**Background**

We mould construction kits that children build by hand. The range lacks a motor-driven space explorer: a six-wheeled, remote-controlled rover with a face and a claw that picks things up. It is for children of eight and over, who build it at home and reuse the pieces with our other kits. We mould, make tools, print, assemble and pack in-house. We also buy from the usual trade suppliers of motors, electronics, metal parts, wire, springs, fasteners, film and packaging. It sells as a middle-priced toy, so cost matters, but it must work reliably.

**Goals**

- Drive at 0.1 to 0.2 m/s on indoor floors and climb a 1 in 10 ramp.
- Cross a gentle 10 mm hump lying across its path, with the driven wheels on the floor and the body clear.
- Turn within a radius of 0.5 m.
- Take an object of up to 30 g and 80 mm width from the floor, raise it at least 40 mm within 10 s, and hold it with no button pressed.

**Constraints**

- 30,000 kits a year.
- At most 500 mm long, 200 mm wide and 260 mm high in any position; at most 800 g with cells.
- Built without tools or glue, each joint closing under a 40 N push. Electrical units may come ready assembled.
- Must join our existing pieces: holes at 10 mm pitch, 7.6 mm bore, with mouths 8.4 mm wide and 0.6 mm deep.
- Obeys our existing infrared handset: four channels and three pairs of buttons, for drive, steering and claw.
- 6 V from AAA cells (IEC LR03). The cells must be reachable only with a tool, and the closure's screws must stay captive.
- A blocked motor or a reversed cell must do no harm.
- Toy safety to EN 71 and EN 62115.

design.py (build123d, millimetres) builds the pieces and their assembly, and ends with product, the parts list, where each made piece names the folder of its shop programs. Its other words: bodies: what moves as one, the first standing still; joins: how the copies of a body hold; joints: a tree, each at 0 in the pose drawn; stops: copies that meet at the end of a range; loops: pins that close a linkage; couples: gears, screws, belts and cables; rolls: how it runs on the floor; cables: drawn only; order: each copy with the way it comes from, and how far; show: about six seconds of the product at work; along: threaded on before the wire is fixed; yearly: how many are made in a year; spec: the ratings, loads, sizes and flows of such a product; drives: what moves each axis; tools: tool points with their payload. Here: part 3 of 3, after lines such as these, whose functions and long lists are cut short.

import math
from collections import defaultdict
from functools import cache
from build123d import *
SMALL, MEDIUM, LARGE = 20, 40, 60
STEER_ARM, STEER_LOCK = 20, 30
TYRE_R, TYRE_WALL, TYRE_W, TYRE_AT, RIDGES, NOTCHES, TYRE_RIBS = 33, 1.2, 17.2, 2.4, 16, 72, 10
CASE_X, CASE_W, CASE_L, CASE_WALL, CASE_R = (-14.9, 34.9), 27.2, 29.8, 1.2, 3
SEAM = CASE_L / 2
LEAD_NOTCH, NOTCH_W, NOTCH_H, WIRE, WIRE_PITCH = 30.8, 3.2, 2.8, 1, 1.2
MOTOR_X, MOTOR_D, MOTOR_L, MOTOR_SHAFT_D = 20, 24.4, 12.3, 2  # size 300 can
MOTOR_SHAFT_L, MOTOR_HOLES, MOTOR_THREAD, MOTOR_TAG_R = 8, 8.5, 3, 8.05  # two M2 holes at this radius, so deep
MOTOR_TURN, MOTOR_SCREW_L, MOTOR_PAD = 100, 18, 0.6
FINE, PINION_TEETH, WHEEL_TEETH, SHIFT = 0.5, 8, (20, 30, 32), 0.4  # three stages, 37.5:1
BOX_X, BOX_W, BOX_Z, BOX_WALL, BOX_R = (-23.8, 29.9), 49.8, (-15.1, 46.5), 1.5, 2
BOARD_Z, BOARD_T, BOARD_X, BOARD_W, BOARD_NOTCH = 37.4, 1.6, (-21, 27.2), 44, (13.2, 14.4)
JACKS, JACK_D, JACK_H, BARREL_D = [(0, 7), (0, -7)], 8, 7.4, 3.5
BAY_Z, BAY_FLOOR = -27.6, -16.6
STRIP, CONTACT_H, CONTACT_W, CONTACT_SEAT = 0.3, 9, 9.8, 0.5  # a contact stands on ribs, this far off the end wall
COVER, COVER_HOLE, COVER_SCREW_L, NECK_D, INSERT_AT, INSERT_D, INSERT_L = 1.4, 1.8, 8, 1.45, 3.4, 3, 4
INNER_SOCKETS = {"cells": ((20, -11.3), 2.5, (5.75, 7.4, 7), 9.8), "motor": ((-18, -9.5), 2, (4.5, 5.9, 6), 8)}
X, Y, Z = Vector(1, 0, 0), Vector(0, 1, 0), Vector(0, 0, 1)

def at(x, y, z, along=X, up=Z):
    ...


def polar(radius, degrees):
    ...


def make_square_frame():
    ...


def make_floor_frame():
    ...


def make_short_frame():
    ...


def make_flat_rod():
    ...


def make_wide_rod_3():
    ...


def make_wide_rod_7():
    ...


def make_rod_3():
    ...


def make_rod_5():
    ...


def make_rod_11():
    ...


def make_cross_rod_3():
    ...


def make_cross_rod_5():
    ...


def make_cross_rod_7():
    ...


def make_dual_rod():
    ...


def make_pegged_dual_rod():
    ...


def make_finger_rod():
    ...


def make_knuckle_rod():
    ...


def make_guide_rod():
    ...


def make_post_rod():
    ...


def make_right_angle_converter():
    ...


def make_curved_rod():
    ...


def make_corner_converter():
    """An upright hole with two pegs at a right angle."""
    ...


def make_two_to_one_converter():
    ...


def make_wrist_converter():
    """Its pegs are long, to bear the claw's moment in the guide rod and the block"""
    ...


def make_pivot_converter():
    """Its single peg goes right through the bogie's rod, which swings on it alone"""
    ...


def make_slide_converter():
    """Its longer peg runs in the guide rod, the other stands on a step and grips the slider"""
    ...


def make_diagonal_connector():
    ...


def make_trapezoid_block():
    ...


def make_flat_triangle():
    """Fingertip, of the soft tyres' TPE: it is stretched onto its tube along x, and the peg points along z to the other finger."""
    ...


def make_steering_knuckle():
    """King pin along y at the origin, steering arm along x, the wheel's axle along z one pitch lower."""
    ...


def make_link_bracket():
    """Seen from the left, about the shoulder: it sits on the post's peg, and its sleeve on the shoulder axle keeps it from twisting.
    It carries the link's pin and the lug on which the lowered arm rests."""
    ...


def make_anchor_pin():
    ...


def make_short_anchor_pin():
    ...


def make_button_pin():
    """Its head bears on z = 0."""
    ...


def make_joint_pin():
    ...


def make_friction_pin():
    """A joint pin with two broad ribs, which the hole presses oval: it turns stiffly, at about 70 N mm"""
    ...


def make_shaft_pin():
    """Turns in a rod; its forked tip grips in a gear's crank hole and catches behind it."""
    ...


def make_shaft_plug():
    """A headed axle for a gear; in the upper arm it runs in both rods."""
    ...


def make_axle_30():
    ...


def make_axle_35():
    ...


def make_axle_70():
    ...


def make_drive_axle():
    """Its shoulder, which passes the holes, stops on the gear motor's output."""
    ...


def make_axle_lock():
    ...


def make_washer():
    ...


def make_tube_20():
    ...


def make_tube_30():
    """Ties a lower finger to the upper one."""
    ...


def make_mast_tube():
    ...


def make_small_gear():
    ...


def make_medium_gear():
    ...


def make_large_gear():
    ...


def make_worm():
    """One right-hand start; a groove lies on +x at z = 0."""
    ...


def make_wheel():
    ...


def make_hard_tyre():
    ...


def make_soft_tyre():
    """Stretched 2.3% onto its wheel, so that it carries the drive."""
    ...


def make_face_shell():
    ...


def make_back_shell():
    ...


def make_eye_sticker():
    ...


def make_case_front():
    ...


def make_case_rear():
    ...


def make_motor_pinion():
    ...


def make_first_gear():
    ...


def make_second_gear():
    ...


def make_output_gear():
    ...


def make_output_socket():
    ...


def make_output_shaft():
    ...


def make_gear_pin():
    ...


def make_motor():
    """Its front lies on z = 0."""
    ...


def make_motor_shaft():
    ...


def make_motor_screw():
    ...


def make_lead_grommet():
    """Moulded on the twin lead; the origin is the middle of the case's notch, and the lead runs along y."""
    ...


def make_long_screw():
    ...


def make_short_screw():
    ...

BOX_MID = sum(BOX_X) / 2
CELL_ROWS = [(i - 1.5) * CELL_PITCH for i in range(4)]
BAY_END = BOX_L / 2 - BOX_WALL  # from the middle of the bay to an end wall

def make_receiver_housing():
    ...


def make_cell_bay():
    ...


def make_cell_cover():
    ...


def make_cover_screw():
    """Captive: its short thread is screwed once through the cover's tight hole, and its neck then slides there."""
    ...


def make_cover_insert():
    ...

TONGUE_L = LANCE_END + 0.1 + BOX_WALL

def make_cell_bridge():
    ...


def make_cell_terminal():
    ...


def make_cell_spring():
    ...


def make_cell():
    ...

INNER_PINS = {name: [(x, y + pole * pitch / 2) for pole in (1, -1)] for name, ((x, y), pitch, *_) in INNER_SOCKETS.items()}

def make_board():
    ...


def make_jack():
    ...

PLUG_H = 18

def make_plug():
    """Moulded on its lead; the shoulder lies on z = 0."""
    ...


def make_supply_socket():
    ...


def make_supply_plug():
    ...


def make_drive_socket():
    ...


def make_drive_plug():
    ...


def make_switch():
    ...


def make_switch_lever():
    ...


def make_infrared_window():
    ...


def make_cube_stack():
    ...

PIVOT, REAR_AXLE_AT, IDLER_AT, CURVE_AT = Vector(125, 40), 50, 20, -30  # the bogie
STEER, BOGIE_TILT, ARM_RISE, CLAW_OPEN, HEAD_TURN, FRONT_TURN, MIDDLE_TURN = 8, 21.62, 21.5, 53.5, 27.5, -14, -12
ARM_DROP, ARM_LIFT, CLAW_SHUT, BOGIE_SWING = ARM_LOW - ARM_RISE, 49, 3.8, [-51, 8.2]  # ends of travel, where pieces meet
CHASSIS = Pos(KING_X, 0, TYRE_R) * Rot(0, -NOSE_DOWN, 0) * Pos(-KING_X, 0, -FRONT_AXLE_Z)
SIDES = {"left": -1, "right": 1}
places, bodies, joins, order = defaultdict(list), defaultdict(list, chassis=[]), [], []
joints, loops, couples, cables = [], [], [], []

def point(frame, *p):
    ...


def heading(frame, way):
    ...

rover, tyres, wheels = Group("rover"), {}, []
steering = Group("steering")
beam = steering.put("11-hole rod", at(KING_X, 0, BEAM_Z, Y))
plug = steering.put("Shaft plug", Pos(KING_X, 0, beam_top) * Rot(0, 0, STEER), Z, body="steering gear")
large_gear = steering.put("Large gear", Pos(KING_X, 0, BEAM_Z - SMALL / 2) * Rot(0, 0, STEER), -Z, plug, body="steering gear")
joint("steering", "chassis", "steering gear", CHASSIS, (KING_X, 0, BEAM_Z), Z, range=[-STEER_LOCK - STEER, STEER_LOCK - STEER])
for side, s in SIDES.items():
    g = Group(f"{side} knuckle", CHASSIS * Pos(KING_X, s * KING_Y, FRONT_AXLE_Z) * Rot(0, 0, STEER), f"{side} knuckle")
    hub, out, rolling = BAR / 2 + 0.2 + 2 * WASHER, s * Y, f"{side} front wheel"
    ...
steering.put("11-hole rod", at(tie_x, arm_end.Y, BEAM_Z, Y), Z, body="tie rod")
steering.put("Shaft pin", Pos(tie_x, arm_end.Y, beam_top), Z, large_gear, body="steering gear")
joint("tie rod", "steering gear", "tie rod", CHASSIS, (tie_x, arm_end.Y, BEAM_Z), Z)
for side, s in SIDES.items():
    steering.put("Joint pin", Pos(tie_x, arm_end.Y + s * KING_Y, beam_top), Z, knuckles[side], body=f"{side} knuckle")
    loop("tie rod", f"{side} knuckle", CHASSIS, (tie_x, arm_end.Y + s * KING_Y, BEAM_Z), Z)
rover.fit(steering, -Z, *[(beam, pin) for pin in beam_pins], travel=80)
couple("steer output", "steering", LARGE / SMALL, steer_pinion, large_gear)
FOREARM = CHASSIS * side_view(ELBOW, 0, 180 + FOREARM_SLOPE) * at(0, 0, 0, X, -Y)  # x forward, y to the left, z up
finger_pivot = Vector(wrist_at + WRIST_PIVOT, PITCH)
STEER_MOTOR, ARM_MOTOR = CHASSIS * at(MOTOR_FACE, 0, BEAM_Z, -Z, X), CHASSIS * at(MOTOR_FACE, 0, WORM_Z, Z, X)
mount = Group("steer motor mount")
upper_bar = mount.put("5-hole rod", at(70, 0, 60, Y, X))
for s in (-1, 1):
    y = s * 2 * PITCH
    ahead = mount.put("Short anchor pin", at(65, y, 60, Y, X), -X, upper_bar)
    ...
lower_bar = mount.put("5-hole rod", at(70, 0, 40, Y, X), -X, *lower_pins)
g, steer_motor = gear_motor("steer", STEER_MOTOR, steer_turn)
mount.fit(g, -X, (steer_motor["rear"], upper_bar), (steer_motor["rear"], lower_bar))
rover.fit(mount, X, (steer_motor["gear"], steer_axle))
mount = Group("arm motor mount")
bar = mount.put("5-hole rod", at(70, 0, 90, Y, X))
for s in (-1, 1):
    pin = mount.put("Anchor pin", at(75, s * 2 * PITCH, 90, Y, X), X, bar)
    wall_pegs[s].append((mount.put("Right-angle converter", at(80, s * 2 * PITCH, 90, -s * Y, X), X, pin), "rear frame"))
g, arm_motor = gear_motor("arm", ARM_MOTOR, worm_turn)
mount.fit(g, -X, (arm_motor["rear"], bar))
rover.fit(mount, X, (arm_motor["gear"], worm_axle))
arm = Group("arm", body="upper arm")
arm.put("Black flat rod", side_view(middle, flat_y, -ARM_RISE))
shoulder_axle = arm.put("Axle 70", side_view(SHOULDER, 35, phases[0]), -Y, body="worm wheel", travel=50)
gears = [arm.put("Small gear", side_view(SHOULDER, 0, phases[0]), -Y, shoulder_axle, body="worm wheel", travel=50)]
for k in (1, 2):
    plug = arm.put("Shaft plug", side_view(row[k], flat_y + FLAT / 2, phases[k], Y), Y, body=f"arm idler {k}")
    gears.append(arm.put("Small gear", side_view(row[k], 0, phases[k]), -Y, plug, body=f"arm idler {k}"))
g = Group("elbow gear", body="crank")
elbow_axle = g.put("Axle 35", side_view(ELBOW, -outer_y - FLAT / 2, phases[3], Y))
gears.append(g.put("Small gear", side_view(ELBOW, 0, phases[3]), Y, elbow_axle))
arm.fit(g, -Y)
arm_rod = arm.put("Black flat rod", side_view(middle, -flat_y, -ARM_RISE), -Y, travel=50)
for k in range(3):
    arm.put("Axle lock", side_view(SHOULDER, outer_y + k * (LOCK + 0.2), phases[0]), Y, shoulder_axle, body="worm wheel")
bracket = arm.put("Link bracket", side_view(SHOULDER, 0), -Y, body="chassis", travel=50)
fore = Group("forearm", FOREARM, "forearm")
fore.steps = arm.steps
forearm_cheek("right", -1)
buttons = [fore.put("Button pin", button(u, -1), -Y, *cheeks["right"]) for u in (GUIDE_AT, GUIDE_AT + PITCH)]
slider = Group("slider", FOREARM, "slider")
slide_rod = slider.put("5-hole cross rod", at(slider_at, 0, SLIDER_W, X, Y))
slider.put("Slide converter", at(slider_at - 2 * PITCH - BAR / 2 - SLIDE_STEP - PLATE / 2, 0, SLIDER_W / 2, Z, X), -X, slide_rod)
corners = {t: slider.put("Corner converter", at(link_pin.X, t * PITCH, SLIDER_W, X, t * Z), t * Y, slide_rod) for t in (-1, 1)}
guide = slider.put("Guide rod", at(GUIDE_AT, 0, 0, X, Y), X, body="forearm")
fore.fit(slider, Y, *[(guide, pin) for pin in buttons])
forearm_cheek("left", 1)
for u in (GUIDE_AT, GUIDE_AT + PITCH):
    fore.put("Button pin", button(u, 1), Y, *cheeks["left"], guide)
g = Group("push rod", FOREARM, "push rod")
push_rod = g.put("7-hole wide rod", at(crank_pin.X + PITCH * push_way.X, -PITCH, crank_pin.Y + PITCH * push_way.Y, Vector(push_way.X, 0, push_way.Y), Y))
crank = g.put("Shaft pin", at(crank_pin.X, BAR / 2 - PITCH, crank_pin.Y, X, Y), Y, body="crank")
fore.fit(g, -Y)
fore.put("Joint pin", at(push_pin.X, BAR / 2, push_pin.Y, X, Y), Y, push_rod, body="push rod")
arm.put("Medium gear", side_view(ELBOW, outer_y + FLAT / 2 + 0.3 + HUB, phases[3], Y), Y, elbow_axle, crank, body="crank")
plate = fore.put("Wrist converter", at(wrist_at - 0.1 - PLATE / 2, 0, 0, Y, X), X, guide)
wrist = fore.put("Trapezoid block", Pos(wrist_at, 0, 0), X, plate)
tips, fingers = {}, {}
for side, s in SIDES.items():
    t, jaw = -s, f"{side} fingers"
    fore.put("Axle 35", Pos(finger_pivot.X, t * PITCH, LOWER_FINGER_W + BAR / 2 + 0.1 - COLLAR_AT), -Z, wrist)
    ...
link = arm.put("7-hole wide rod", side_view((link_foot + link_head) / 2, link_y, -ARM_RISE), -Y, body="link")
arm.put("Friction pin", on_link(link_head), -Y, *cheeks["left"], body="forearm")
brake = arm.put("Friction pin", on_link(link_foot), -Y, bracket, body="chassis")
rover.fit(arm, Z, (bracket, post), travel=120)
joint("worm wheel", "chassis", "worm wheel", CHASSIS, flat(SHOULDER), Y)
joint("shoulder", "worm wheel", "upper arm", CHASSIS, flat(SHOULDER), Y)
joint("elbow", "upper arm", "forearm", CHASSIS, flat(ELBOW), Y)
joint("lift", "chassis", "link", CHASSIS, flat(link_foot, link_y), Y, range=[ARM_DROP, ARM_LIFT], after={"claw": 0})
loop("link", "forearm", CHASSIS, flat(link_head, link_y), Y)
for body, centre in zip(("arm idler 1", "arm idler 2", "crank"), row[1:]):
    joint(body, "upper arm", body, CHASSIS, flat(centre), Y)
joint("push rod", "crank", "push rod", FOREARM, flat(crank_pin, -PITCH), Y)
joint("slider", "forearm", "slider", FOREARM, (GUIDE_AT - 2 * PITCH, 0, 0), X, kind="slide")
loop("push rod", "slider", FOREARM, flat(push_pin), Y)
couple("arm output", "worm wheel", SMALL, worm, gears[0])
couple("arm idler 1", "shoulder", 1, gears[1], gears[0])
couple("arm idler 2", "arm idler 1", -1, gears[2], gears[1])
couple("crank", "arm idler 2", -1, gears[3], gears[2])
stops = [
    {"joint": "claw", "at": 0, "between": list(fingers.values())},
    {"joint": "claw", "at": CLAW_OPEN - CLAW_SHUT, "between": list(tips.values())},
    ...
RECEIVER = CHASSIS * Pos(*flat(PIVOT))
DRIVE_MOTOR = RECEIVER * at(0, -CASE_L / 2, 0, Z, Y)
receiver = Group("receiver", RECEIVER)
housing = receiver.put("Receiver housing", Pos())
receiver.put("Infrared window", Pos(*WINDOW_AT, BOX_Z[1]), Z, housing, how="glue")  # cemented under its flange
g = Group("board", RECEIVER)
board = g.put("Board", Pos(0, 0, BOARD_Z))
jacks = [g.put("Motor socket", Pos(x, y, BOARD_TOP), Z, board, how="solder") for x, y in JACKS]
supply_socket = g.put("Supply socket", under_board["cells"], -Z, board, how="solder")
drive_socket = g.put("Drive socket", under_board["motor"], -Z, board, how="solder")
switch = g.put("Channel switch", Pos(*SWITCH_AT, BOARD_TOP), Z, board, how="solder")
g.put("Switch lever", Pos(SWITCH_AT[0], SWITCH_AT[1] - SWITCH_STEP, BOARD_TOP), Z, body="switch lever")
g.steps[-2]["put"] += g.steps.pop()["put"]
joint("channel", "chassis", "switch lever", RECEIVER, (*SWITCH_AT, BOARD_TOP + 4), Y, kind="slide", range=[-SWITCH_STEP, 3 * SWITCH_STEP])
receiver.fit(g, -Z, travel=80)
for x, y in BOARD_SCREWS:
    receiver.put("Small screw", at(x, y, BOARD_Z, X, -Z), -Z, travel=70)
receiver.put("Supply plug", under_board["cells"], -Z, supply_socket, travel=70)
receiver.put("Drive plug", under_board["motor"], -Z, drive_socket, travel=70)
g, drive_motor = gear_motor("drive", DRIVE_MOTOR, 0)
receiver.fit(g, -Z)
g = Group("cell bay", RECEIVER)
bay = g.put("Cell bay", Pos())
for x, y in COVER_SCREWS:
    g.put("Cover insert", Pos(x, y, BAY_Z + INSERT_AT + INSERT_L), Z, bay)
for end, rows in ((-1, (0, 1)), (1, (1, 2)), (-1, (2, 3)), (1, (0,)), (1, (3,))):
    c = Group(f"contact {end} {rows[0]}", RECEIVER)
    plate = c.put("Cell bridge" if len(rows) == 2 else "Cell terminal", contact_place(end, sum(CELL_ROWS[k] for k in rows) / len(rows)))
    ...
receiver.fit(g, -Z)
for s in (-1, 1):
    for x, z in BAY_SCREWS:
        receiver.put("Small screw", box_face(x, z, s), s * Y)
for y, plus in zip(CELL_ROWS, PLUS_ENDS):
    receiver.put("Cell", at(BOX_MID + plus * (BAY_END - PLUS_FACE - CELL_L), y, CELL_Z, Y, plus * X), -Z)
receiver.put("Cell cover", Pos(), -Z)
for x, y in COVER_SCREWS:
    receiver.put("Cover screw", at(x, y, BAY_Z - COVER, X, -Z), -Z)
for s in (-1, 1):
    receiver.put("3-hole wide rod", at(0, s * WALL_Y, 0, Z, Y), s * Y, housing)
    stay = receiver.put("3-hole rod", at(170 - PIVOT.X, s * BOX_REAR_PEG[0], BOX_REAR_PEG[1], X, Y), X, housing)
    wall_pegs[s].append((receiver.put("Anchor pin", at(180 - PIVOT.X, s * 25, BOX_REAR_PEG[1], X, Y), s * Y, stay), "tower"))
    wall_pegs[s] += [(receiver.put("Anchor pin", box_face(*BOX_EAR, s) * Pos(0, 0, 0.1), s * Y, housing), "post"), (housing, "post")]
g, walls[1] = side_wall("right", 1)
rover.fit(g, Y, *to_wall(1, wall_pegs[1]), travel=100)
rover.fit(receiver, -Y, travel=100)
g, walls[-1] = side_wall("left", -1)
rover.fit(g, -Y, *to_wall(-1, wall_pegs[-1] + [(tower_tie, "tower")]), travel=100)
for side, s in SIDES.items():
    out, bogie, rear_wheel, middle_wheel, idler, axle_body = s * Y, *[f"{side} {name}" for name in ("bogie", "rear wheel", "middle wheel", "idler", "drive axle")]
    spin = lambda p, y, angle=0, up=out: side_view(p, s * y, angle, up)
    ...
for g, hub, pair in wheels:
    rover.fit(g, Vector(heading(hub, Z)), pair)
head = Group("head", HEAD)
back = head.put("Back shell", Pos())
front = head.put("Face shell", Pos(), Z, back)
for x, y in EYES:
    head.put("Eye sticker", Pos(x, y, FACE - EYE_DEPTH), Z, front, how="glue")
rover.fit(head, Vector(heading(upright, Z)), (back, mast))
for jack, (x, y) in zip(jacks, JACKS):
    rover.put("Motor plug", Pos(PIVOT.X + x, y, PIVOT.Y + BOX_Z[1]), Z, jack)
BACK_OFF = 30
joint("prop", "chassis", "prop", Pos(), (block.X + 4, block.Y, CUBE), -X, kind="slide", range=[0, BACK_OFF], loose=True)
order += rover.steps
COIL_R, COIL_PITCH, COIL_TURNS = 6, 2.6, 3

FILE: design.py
WIRE_COLOURS = {1: "#c8202a plastic", -1: "#5c5c60 plastic"}


def lead(pole, *stretches):
    """One wire through stretches of (frame, [(point, direction), ...])."""
    through = [["chassis", point(frame, *p), heading(frame, Vector(way).normalized())] for frame, points in stretches for p, way in points]
    cables.append({"d": WIRE, "finish": WIRE_COLOURS[pole], "through": through})


def motor_tail(pole, beyond=0.9):
    """From a motor's tag, under the motor, up the corner of the case and out through its notch."""
    tag, low = Vector(MOTOR_X, 0) + polar(pole * MOTOR_TAG_R, MOTOR_TURN), CASE_WALL + 0.65
    x, y, z, bend = LEAD_NOTCH + pole * WIRE_PITCH / 2, -8, SEAM - NOTCH_H / 2, 3.2
    foot = ((x, y + bend, low), -Y) if pole > 0 else ((x - bend, y, low), X)
    return [((tag.X, tag.Y, low), X), foot, ((x, y, low + bend), Z), ((x, y, z - bend), Z), ((x, y - bend, z), -Y), ((x, -CASE_W / 2 - beyond, z), -Y)]


def coil(pole):
    """Spare lead, wound about z from the +x side."""
    quarters = [(90 * k, COIL_PITCH * k / 4 + pole * 0.55) for k in range(4 * COIL_TURNS + 1)]
    return [(polar(COIL_R, a) + Z * z, polar(2 * math.pi * COIL_R, a + 90) + Z * COIL_PITCH) for a, z in quarters]


for pole in (1, -1):
    aside = lambda x, y, z: (x, y + pole * 0.55, z)
    right_plug, left_plug = [(aside(PIVOT.X, y, PIVOT.Y + BOX_Z[1] + PLUG_H), -Z) for _, y in JACKS]
    lead(pole, (ARM_MOTOR, motor_tail(pole)), (CHASSIS, [((56, 20, 110.5 + pole * 0.6), X), (aside(72, 15, 104), (1, -0.4, -0.7))]),
         (CHASSIS * at(86, 11, 96, -Z, -Y), coil(-pole)), (CHASSIS, [(aside(93, 1.6, 96), Z), (aside(86, 1, 116), Z), (aside(103, 4, 128), X), right_plug]))
    lead(pole, (STEER_MOTOR, motor_tail(pole)), (CHASSIS, [((56, -20, 19.5 - pole * 0.6), X), (aside(76, -17, 23), (1, 0.2, 0.4)), ((96 + pole * 0.55, -11, 50), Z)]),
         (CHASSIS * at(96, -5, 66, -Y, -X), coil(-pole)), (CHASSIS, [(aside(96, -11, 90), (0.5, 0, 1)), (aside(112, -8, 115), X), left_plug]))
    (x, y), (*_, mated) = INNER_PINS["motor"][pole < 0], INNER_SOCKETS["motor"]
    lane, down = x - 1.2 + pole * 0.6, SEAM - NOTCH_H / 2 - CASE_L / 2
    lead(pole, (DRIVE_MOTOR, motor_tail(pole)), (RECEIVER, [((lane, down, 26), -Z), ((lane, down - 1, -4), -Z), ((lane, -7, -9), -Y), ((lane, y - 2, -4), Z), ((x, y, BOARD_Z - mated), Z)]))
    (x, y), (*_, mated) = INNER_PINS["cells"][pole < 0], INNER_SOCKETS["cells"]
    tag, lane = (BOX_MID + BAY_END - CONTACT_SEAT - STRIP - WIRE / 2, CELL_ROWS[3 if pole > 0 else 0], BAY_FLOOR + TONGUE_L - 1), x + 3.4 + pole * 1.4
    loops_up = [((lane, 16, 18), Z), ((lane, 11, 23), -Y), ((lane, 6, 18), -Z), ((lane, 4, 0), -Z), ((lane, -2, -6), -Y), ((lane, -8, 0), Z)]
    if pole < 0:
        loops_up = [((lane, -16, 2), Z), ((lane, -11, 8), Y), ((lane, -6, 2), -Z), ((lane, 0, -6), Y), ((lane, 10, -6), Y), ((lane, 16, 4), Z), ((lane, 8, 13), -Y), ((lane, -6, 14), -Y)]
    lead(pole, (RECEIVER, [(tag, Z), *loops_up, ((x, y, BOARD_Z - mated), Z)]))

# Name of each made piece: its function, material and finish
WHITE, BLACK, GREY, RED, SMOKE = "#f4f1ea plastic", "#151515 plastic", "#a9abae plastic", "#d8222a plastic", "#55505a clear"
POM = "acetal (POM)"
MADE = {
    "Square frame": (make_square_frame, "ABS", WHITE),
    "Floor frame": (make_floor_frame, "ABS", WHITE),
    "Short frame": (make_short_frame, "ABS", WHITE),
    "White flat rod": (make_flat_rod, "ABS", WHITE),
    "Black flat rod": (make_flat_rod, "ABS", BLACK),
    "3-hole wide rod": (make_wide_rod_3, "ABS", WHITE),
    "7-hole wide rod": (make_wide_rod_7, "ABS", WHITE),
    "3-hole rod": (make_rod_3, "ABS", WHITE),
    "5-hole rod": (make_rod_5, "ABS", WHITE),
    "Black 5-hole rod": (make_rod_5, "ABS", BLACK),
    "11-hole rod": (make_rod_11, "ABS", BLACK),
    "Curved rod": (make_curved_rod, "ABS", BLACK),
    "3-hole cross rod": (make_cross_rod_3, "ABS", WHITE),
    "5-hole cross rod": (make_cross_rod_5, "ABS", WHITE),
    "7-hole cross rod": (make_cross_rod_7, "ABS", WHITE),
    "5-hole dual rod": (make_dual_rod, "ABS", WHITE),
    "Pegged dual rod": (make_pegged_dual_rod, "ABS", WHITE),
    "Finger rod": (make_finger_rod, "ABS", BLACK),
    "Knuckle rod": (make_knuckle_rod, "ABS", BLACK),
    "Guide rod": (make_guide_rod, "ABS", WHITE),
    "Post rod": (make_post_rod, "ABS", WHITE),
    "Right-angle converter": (make_right_angle_converter, "ABS", WHITE),
    "Corner converter": (make_corner_converter, "ABS", GREY),
    "Two-to-one converter": (make_two_to_one_converter, "ABS", BLACK),
    "Wrist converter": (make_wrist_converter, "ABS", BLACK),
    "Pivot converter": (make_pivot_converter, POM, RED),
    "Slide converter": (make_slide_converter, POM, BLACK),
    "Diagonal connector": (make_diagonal_connector, "ABS", "#8d9094 plastic"),
    "Trapezoid block": (make_trapezoid_block, "ABS", WHITE),
    "Flat triangle": (make_flat_triangle, "TPE", GREY),
    "Steering knuckle": (make_steering_knuckle, "ABS", BLACK),
    "Link bracket": (make_link_bracket, "ABS", BLACK),
    "Anchor pin": (make_anchor_pin, POM, RED),
    "Short anchor pin": (make_short_anchor_pin, POM, "#0a6fc2 plastic"),
    "Button pin": (make_button_pin, POM, RED),
    "Joint pin": (make_joint_pin, POM, RED),
    "Friction pin": (make_friction_pin, POM, RED),
    "Shaft pin": (make_shaft_pin, POM, RED),
    "Shaft plug": (make_shaft_plug, POM, RED),
    "Axle 30": (make_axle_30, POM, BLACK),
    "Axle 35": (make_axle_35, POM, BLACK),
    "Axle 70": (make_axle_70, POM, BLACK),
    "Drive axle": (make_drive_axle, POM, BLACK),
    "Axle lock": (make_axle_lock, POM, BLACK),
    "Washer": (make_washer, "PA6", "#d8d5d0 plastic"),
    "Tube 20": (make_tube_20, "ABS", BLACK),
    "Tube 30": (make_tube_30, "ABS", BLACK),

    "Mast tube": (make_mast_tube, "ABS", BLACK),
    "Small gear": (make_small_gear, POM, "#b9babc plastic"),
    "Medium gear": (make_medium_gear, POM, "#8d9094 plastic"),
    "Large gear": (make_large_gear, POM, "#4b4f54 plastic"),
    "Worm": (make_worm, "PA6", WHITE),
    "Wheel": (make_wheel, "ABS", WHITE),
    "Hard tyre": (make_hard_tyre, "PP", "#9a9da0 plastic"),
    "Soft tyre": (make_soft_tyre, "TPE", "#7c7d80 plastic"),
    "Face shell": (make_face_shell, "ABS", WHITE),
    "Back shell": (make_back_shell, "ABS", WHITE),
    "Eye sticker": (make_eye_sticker, "PET", BLACK),
    "Case front": (make_case_front, "PC", SMOKE),
    "Case rear": (make_case_rear, "PC", SMOKE),
    "Motor pinion": (make_motor_pinion, POM, "#e3c93a plastic"),
    "First gear": (make_first_gear, "PA6", WHITE),
    "Second gear": (make_second_gear, POM, WHITE),
    "Output gear": (make_output_gear, "PA6", GREY),
    "Output socket": (make_output_socket, "PA6", GREY),
    "Output shaft": (make_output_shaft, "stainless steel 303", "stainless steel"),
    "Receiver housing": (make_receiver_housing, "ABS", BLACK),
    "Cell bay": (make_cell_bay, "ABS", BLACK),
    "Cell cover": (make_cell_cover, "PC", "clear"),
    "Infrared window": (make_infrared_window, "PC", "#5a1518 clear"),
    "Cell bridge": (make_cell_bridge, "phosphor bronze", "nickel"),
    "Cell terminal": (make_cell_terminal, "phosphor bronze", "nickel"),
    "Cell spring": (make_cell_spring, "spring steel", "nickel"),
    "Board": (make_board, "FR4", "green"),
}
MOTOR_NAME = "small brushed DC motor 300, 6 V, 5000 rpm, with 100 nF across its tags"
MOTOR_THREADS = [{"male": False, "d": 2, "pitch": 0.4, "from": [x, 0, 0], "to": [x, 0, -MOTOR_THREAD]} for x in (-MOTOR_HOLES, MOTOR_HOLES)]
COVER_THREADS = [{"male": True, "d": 2, "pitch": 0.4, "from": [0, 0, -COVER - INSERT_AT], "to": [0, 0, -COVER_SCREW_L]}]
SWITCH_NAME = "slide switch 2 poles, 5 positions, 12 V 1 A, 2 mm travel"
BOUGHT = {
    "Motor": (make_motor, {"bought": MOTOR_NAME, "material": "steel", "finish": "zinc steel", "grams": 21.6, "threads": MOTOR_THREADS}),
    "Motor shaft": (make_motor_shaft, {"bought": MOTOR_NAME, "material": "steel", "finish": "steel", "grams": 0.24}),
    "Gear pin": (make_gear_pin, {"bought": "ISO2338 1.5x12"}),
    "Motor screw": (make_motor_screw, {"bought": f"ISO7045 M2x{MOTOR_SCREW_L}"}),
    "Lead grommet": (make_lead_grommet, {"bought": "strain relief grommet, moulded on a twin lead", "material": "PVC", "finish": BLACK, "grams": 0.04}),
    "Case screw": (make_long_screw, {"bought": "TAPPING 2.2x9.5"}),
    "Small screw": (make_short_screw, {"bought": "TAPPING 2.2x6.5"}),
    "Cover screw": (make_cover_screw, {"bought": f"captive pan head screw M2x{COVER_SCREW_L}, necked, cross recess", "material": "steel", "finish": "zinc steel", "grams": 0.25, "threads": COVER_THREADS}),
    "Cover insert": (make_cover_insert, {"bought": f"INSERT M2x{INSERT_L}"}),
    "Supply socket": (make_supply_socket, {"bought": "JST XH header B2B-XH-A, 2 poles, keyed, 250 V 3 A", "material": "PA6", "finish": WHITE, "grams": 0.25}),
    "Supply plug": (make_supply_plug, {"bought": "JST XH plug XHP-2, crimped on two wires, 250 V 3 A", "material": "PA6", "finish": WHITE, "grams": 0.2}),
    "Drive socket": (make_drive_socket, {"bought": "JST PH header B2B-PH-K, 2 poles, keyed, 100 V 2 A", "material": "PA6", "finish": WHITE, "grams": 0.13}),
    "Drive plug": (make_drive_plug, {"bought": "JST PH plug PHR-2, crimped on a twin lead, 100 V 2 A", "material": "PA6", "finish": WHITE, "grams": 0.1}),
    "Cell": (make_cell, {"bought": "CELL AAA", "grams": 11.5}),
    "Motor socket": (make_jack, {"bought": "DC barrel socket 3.5 x 1.35, upright, for boards, 12 V 1 A", "material": "PA6", "finish": BLACK, "grams": 0.7}),
    "Motor plug": (make_plug, {"bought": "DC barrel plug 3.5 x 1.35, moulded on a twin lead, 12 V 1 A", "material": "PVC", "finish": WHITE, "grams": 2.5}),
    "Channel switch": (make_switch, {"bought": SWITCH_NAME, "material": "steel", "finish": "zinc steel", "grams": 0.9}),
    "Switch lever": (make_switch_lever, {"bought": SWITCH_NAME, "material": POM, "finish": BLACK, "grams": 0.05}),
    "Cube stack": (make_cube_stack, {"bought": "stack of two 20 mm building cubes", "material": "ABS", "finish": WHITE, "grams": 6, "prop": True}),
}


# Drives. The motor gives 10.7 mN m an ampere above 0.02 A. It runs for good at half its stall current,
# and its bridge cuts the stall back at 0.15 V across the shunt. The speed is that at 0.11 A, the usual load
RUN_AMPS, OUTPUT_SPEED = 0.16, 540
SHUNT_OHMS = {"DRIVE": 0.56, "ARM": 0.56, "STEER": 0.68}
SPUR_YIELD, WORM_YIELD = 0.9, 0.14  # the worm runs dry like all kit pieces, friction 0.2; the thrust shoulder in the gear motor is greased


def drive(name, motor, bridge, ratio, efficiency):
    """A joint behind a gear motor and a further reduction."""
    torque = lambda amps: round(0.0107 * (amps - 0.02) * math.prod(SPUR_YIELD * count / PINION_TEETH for count in WHEEL_TEETH) * ratio * efficiency, 3)
    return {"joint": name, "by": motor["motor"], "rated": torque(RUN_AMPS), "peak": torque(0.15 / SHUNT_OHMS[bridge]), "speed": OUTPUT_SPEED / ratio}


def folder(name):
    return MADE[name][0].__name__.removeprefix("make_")


pieces = {name: {"folder": folder(name), "material": material, "finish": finish} for name, (_, material, finish) in MADE.items()}
pieces |= {name: entry for name, (_, entry) in BOUGHT.items()}
for name in ("Cell bridge", "Cell terminal"):
    pieces[name]["flexible"] = True


@cache
def shape(make):
    return make()


def copies(name):
    return [place * shape((MADE | BOUGHT)[name][0]) for place in places[name]]


LEVEL_BOGIE = -11.3  # all six wheels in one plane


def pose(steer, back=0, grip=0, lift=0, bogie=0):
    turn = math.degrees(back / TYRE_R)
    running = {"drive output": turn * MEDIUM / SMALL, "prop": back}
    for side in SIDES:
        running |= {f"{side} bogie": bogie, f"{side} middle wheel": turn}
    return running | {"steering": steer - STEER, "claw": grip * (CLAW_OPEN - CLAW_SHUT), "lift": lift}


if __name__ == "__main__":
    assembly = Compound(children=[
        *copies("Square frame"),  # Square frame
        *copies("Floor frame"),  # Floor frame
        *copies("Short frame"),  # Short frame
        *copies("White flat rod"),  # White flat rod
        *copies("Black flat rod"),  # Black flat rod
        *copies("3-hole wide rod"),  # 3-hole wide rod
        *copies("7-hole wide rod"),  # 7-hole wide rod
        *copies("3-hole rod"),  # 3-hole rod
        *copies("5-hole rod"),  # 5-hole rod
        *copies("Black 5-hole rod"),  # Black 5-hole rod
        *copies("11-hole rod"),  # 11-hole rod
        *copies("Curved rod"),  # Curved rod
        *copies("3-hole cross rod"),  # 3-hole cross rod
        *copies("5-hole cross rod"),  # 5-hole cross rod
        *copies("7-hole cross rod"),  # 7-hole cross rod
        *copies("5-hole dual rod"),  # 5-hole dual rod
        *copies("Pegged dual rod"),  # Pegged dual rod
        *copies("Finger rod"),  # Finger rod
        *copies("Knuckle rod"),  # Knuckle rod
        *copies("Guide rod"),  # Guide rod
        *copies("Post rod"),  # Post rod
        *copies("Right-angle converter"),  # Right-angle converter
        *copies("Corner converter"),  # Corner converter
        *copies("Two-to-one converter"),  # Two-to-one converter
        *copies("Wrist converter"),  # Wrist converter
        *copies("Pivot converter"),  # Pivot converter
        *copies("Slide converter"),  # Slide converter
        *copies("Diagonal connector"),  # Diagonal connector
        *copies("Trapezoid block"),  # Trapezoid block
        *copies("Flat triangle"),  # Flat triangle
        *copies("Steering knuckle"),  # Steering knuckle
        *copies("Link bracket"),  # Link bracket
        *copies("Anchor pin"),  # Anchor pin
        *copies("Short anchor pin"),  # Short anchor pin
        *copies("Button pin"),  # Button pin
        *copies("Joint pin"),  # Joint pin
        *copies("Friction pin"),  # Friction pin
        *copies("Shaft pin"),  # Shaft pin
        *copies("Shaft plug"),  # Shaft plug
        *copies("Axle 30"),  # Axle 30
        *copies("Axle 35"),  # Axle 35
        *copies("Axle 70"),  # Axle 70
        *copies("Drive axle"),  # Drive axle
        *copies("Axle lock"),  # Axle lock
        *copies("Washer"),  # Washer
        *copies("Tube 20"),  # Tube 20
        *copies("Tube 30"),  # Tube 30
        *copies("Mast tube"),  # Mast tube
        *copies("Small gear"),  # Small gear
        *copies("Medium gear"),  # Medium gear
        *copies("Large gear"),  # Large gear
        *copies("Worm"),  # Worm
        *copies("Wheel"),  # Wheel
        *copies("Hard tyre"),  # Hard tyre
        *copies("Soft tyre"),  # Soft tyre
        *copies("Face shell"),  # Face shell
        *copies("Back shell"),  # Back shell
        *copies("Eye sticker"),  # Eye sticker
        *copies("Case front"),  # Case front
        *copies("Case rear"),  # Case rear
        *copies("Motor pinion"),  # Motor pinion
        *copies("First gear"),  # First gear
        *copies("Second gear"),  # Second gear
        *copies("Output gear"),  # Output gear
        *copies("Output socket"),  # Output socket
        *copies("Output shaft"),  # Output shaft
        *copies("Receiver housing"),  # Receiver housing
        *copies("Cell bay"),  # Cell bay
        *copies("Cell cover"),  # Cell cover
        *copies("Infrared window"),  # Infrared window
        *copies("Cell bridge"),  # Cell bridge
        *copies("Cell terminal"),  # Cell terminal
        *copies("Cell spring"),  # Cell spring
        *copies("Board"),  # Board
        *copies("Motor"),  # Motor
        *copies("Motor shaft"),  # Motor shaft
        *copies("Gear pin"),  # Gear pin
        *copies("Motor screw"),  # Motor screw
        *copies("Lead grommet"),  # Lead grommet
        *copies("Case screw"),  # Case screw
        *copies("Small screw"),  # Small screw
        *copies("Cover screw"),  # Cover screw
        *copies("Cover insert"),  # Cover insert
        *copies("Supply socket"),  # Supply socket
        *copies("Supply plug"),  # Supply plug
        *copies("Drive socket"),  # Drive socket
        *copies("Drive plug"),  # Drive plug
        *copies("Cell"),  # Cell
        *copies("Motor socket"),  # Motor socket
        *copies("Motor plug"),  # Motor plug
        *copies("Channel switch"),  # Channel switch
        *copies("Switch lever"),  # Switch lever
        *copies("Cube stack"),  # Cube stack
    ])

product = {
    "name": "Remote-control rover with claw",
    "yearly": 30000,
    "pieces": pieces,
    "bodies": dict(bodies),
    "joins": joins,
    "joints": joints,
    "loops": loops,
    "couples": couples,
    "order": order,
    "stops": stops,
    "cables": cables,
    "rolls": {"along": [-1, 0, 0], "wheels": [[name, tyres[name]] for name in ("left front wheel", "right front wheel", "left rear wheel")], "driven_by": "left rear wheel"},
    "drives": [
        drive("drive output", drive_motor, "DRIVE", 1, 1),
        drive("steering", steer_motor, "STEER", LARGE / SMALL, SPUR_YIELD),
        drive("lift", arm_motor, "ARM", 2 * SMALL, WORM_YIELD) | {"with": "claw"},
    ],
    # The friction pins and the weight of the loaded arm set the squeeze of the jaws.
    "tools": [{"on": tips["left"], "at": point(FOREARM, finger_pivot.X + 60, 0, 0), "payload_kg": 0.03}],
    "show": [
        {"move": pose(STEER, lift=-8), "seconds": 0.6, "steady": True},
        {"move": pose(0, grip=1, lift=-8), "seconds": 1.6, "steady": True},
        {"move": pose(0, BACK_OFF, grip=1, lift=3), "seconds": 0.9, "steady": True},
        {"move": pose(-STEER_LOCK, BACK_OFF, grip=1, lift=15, bogie=LEVEL_BOGIE), "seconds": 0.9, "steady": True},
        {"move": pose(STEER_LOCK, BACK_OFF, grip=1, lift=39, bogie=LEVEL_BOGIE), "seconds": 1.8, "steady": True},
        {"move": pose(0, BACK_OFF, lift=39, bogie=LEVEL_BOGIE), "seconds": 1.6, "steady": True},
    ],
    "spec": {"grams": 600, "volts": 6},
}
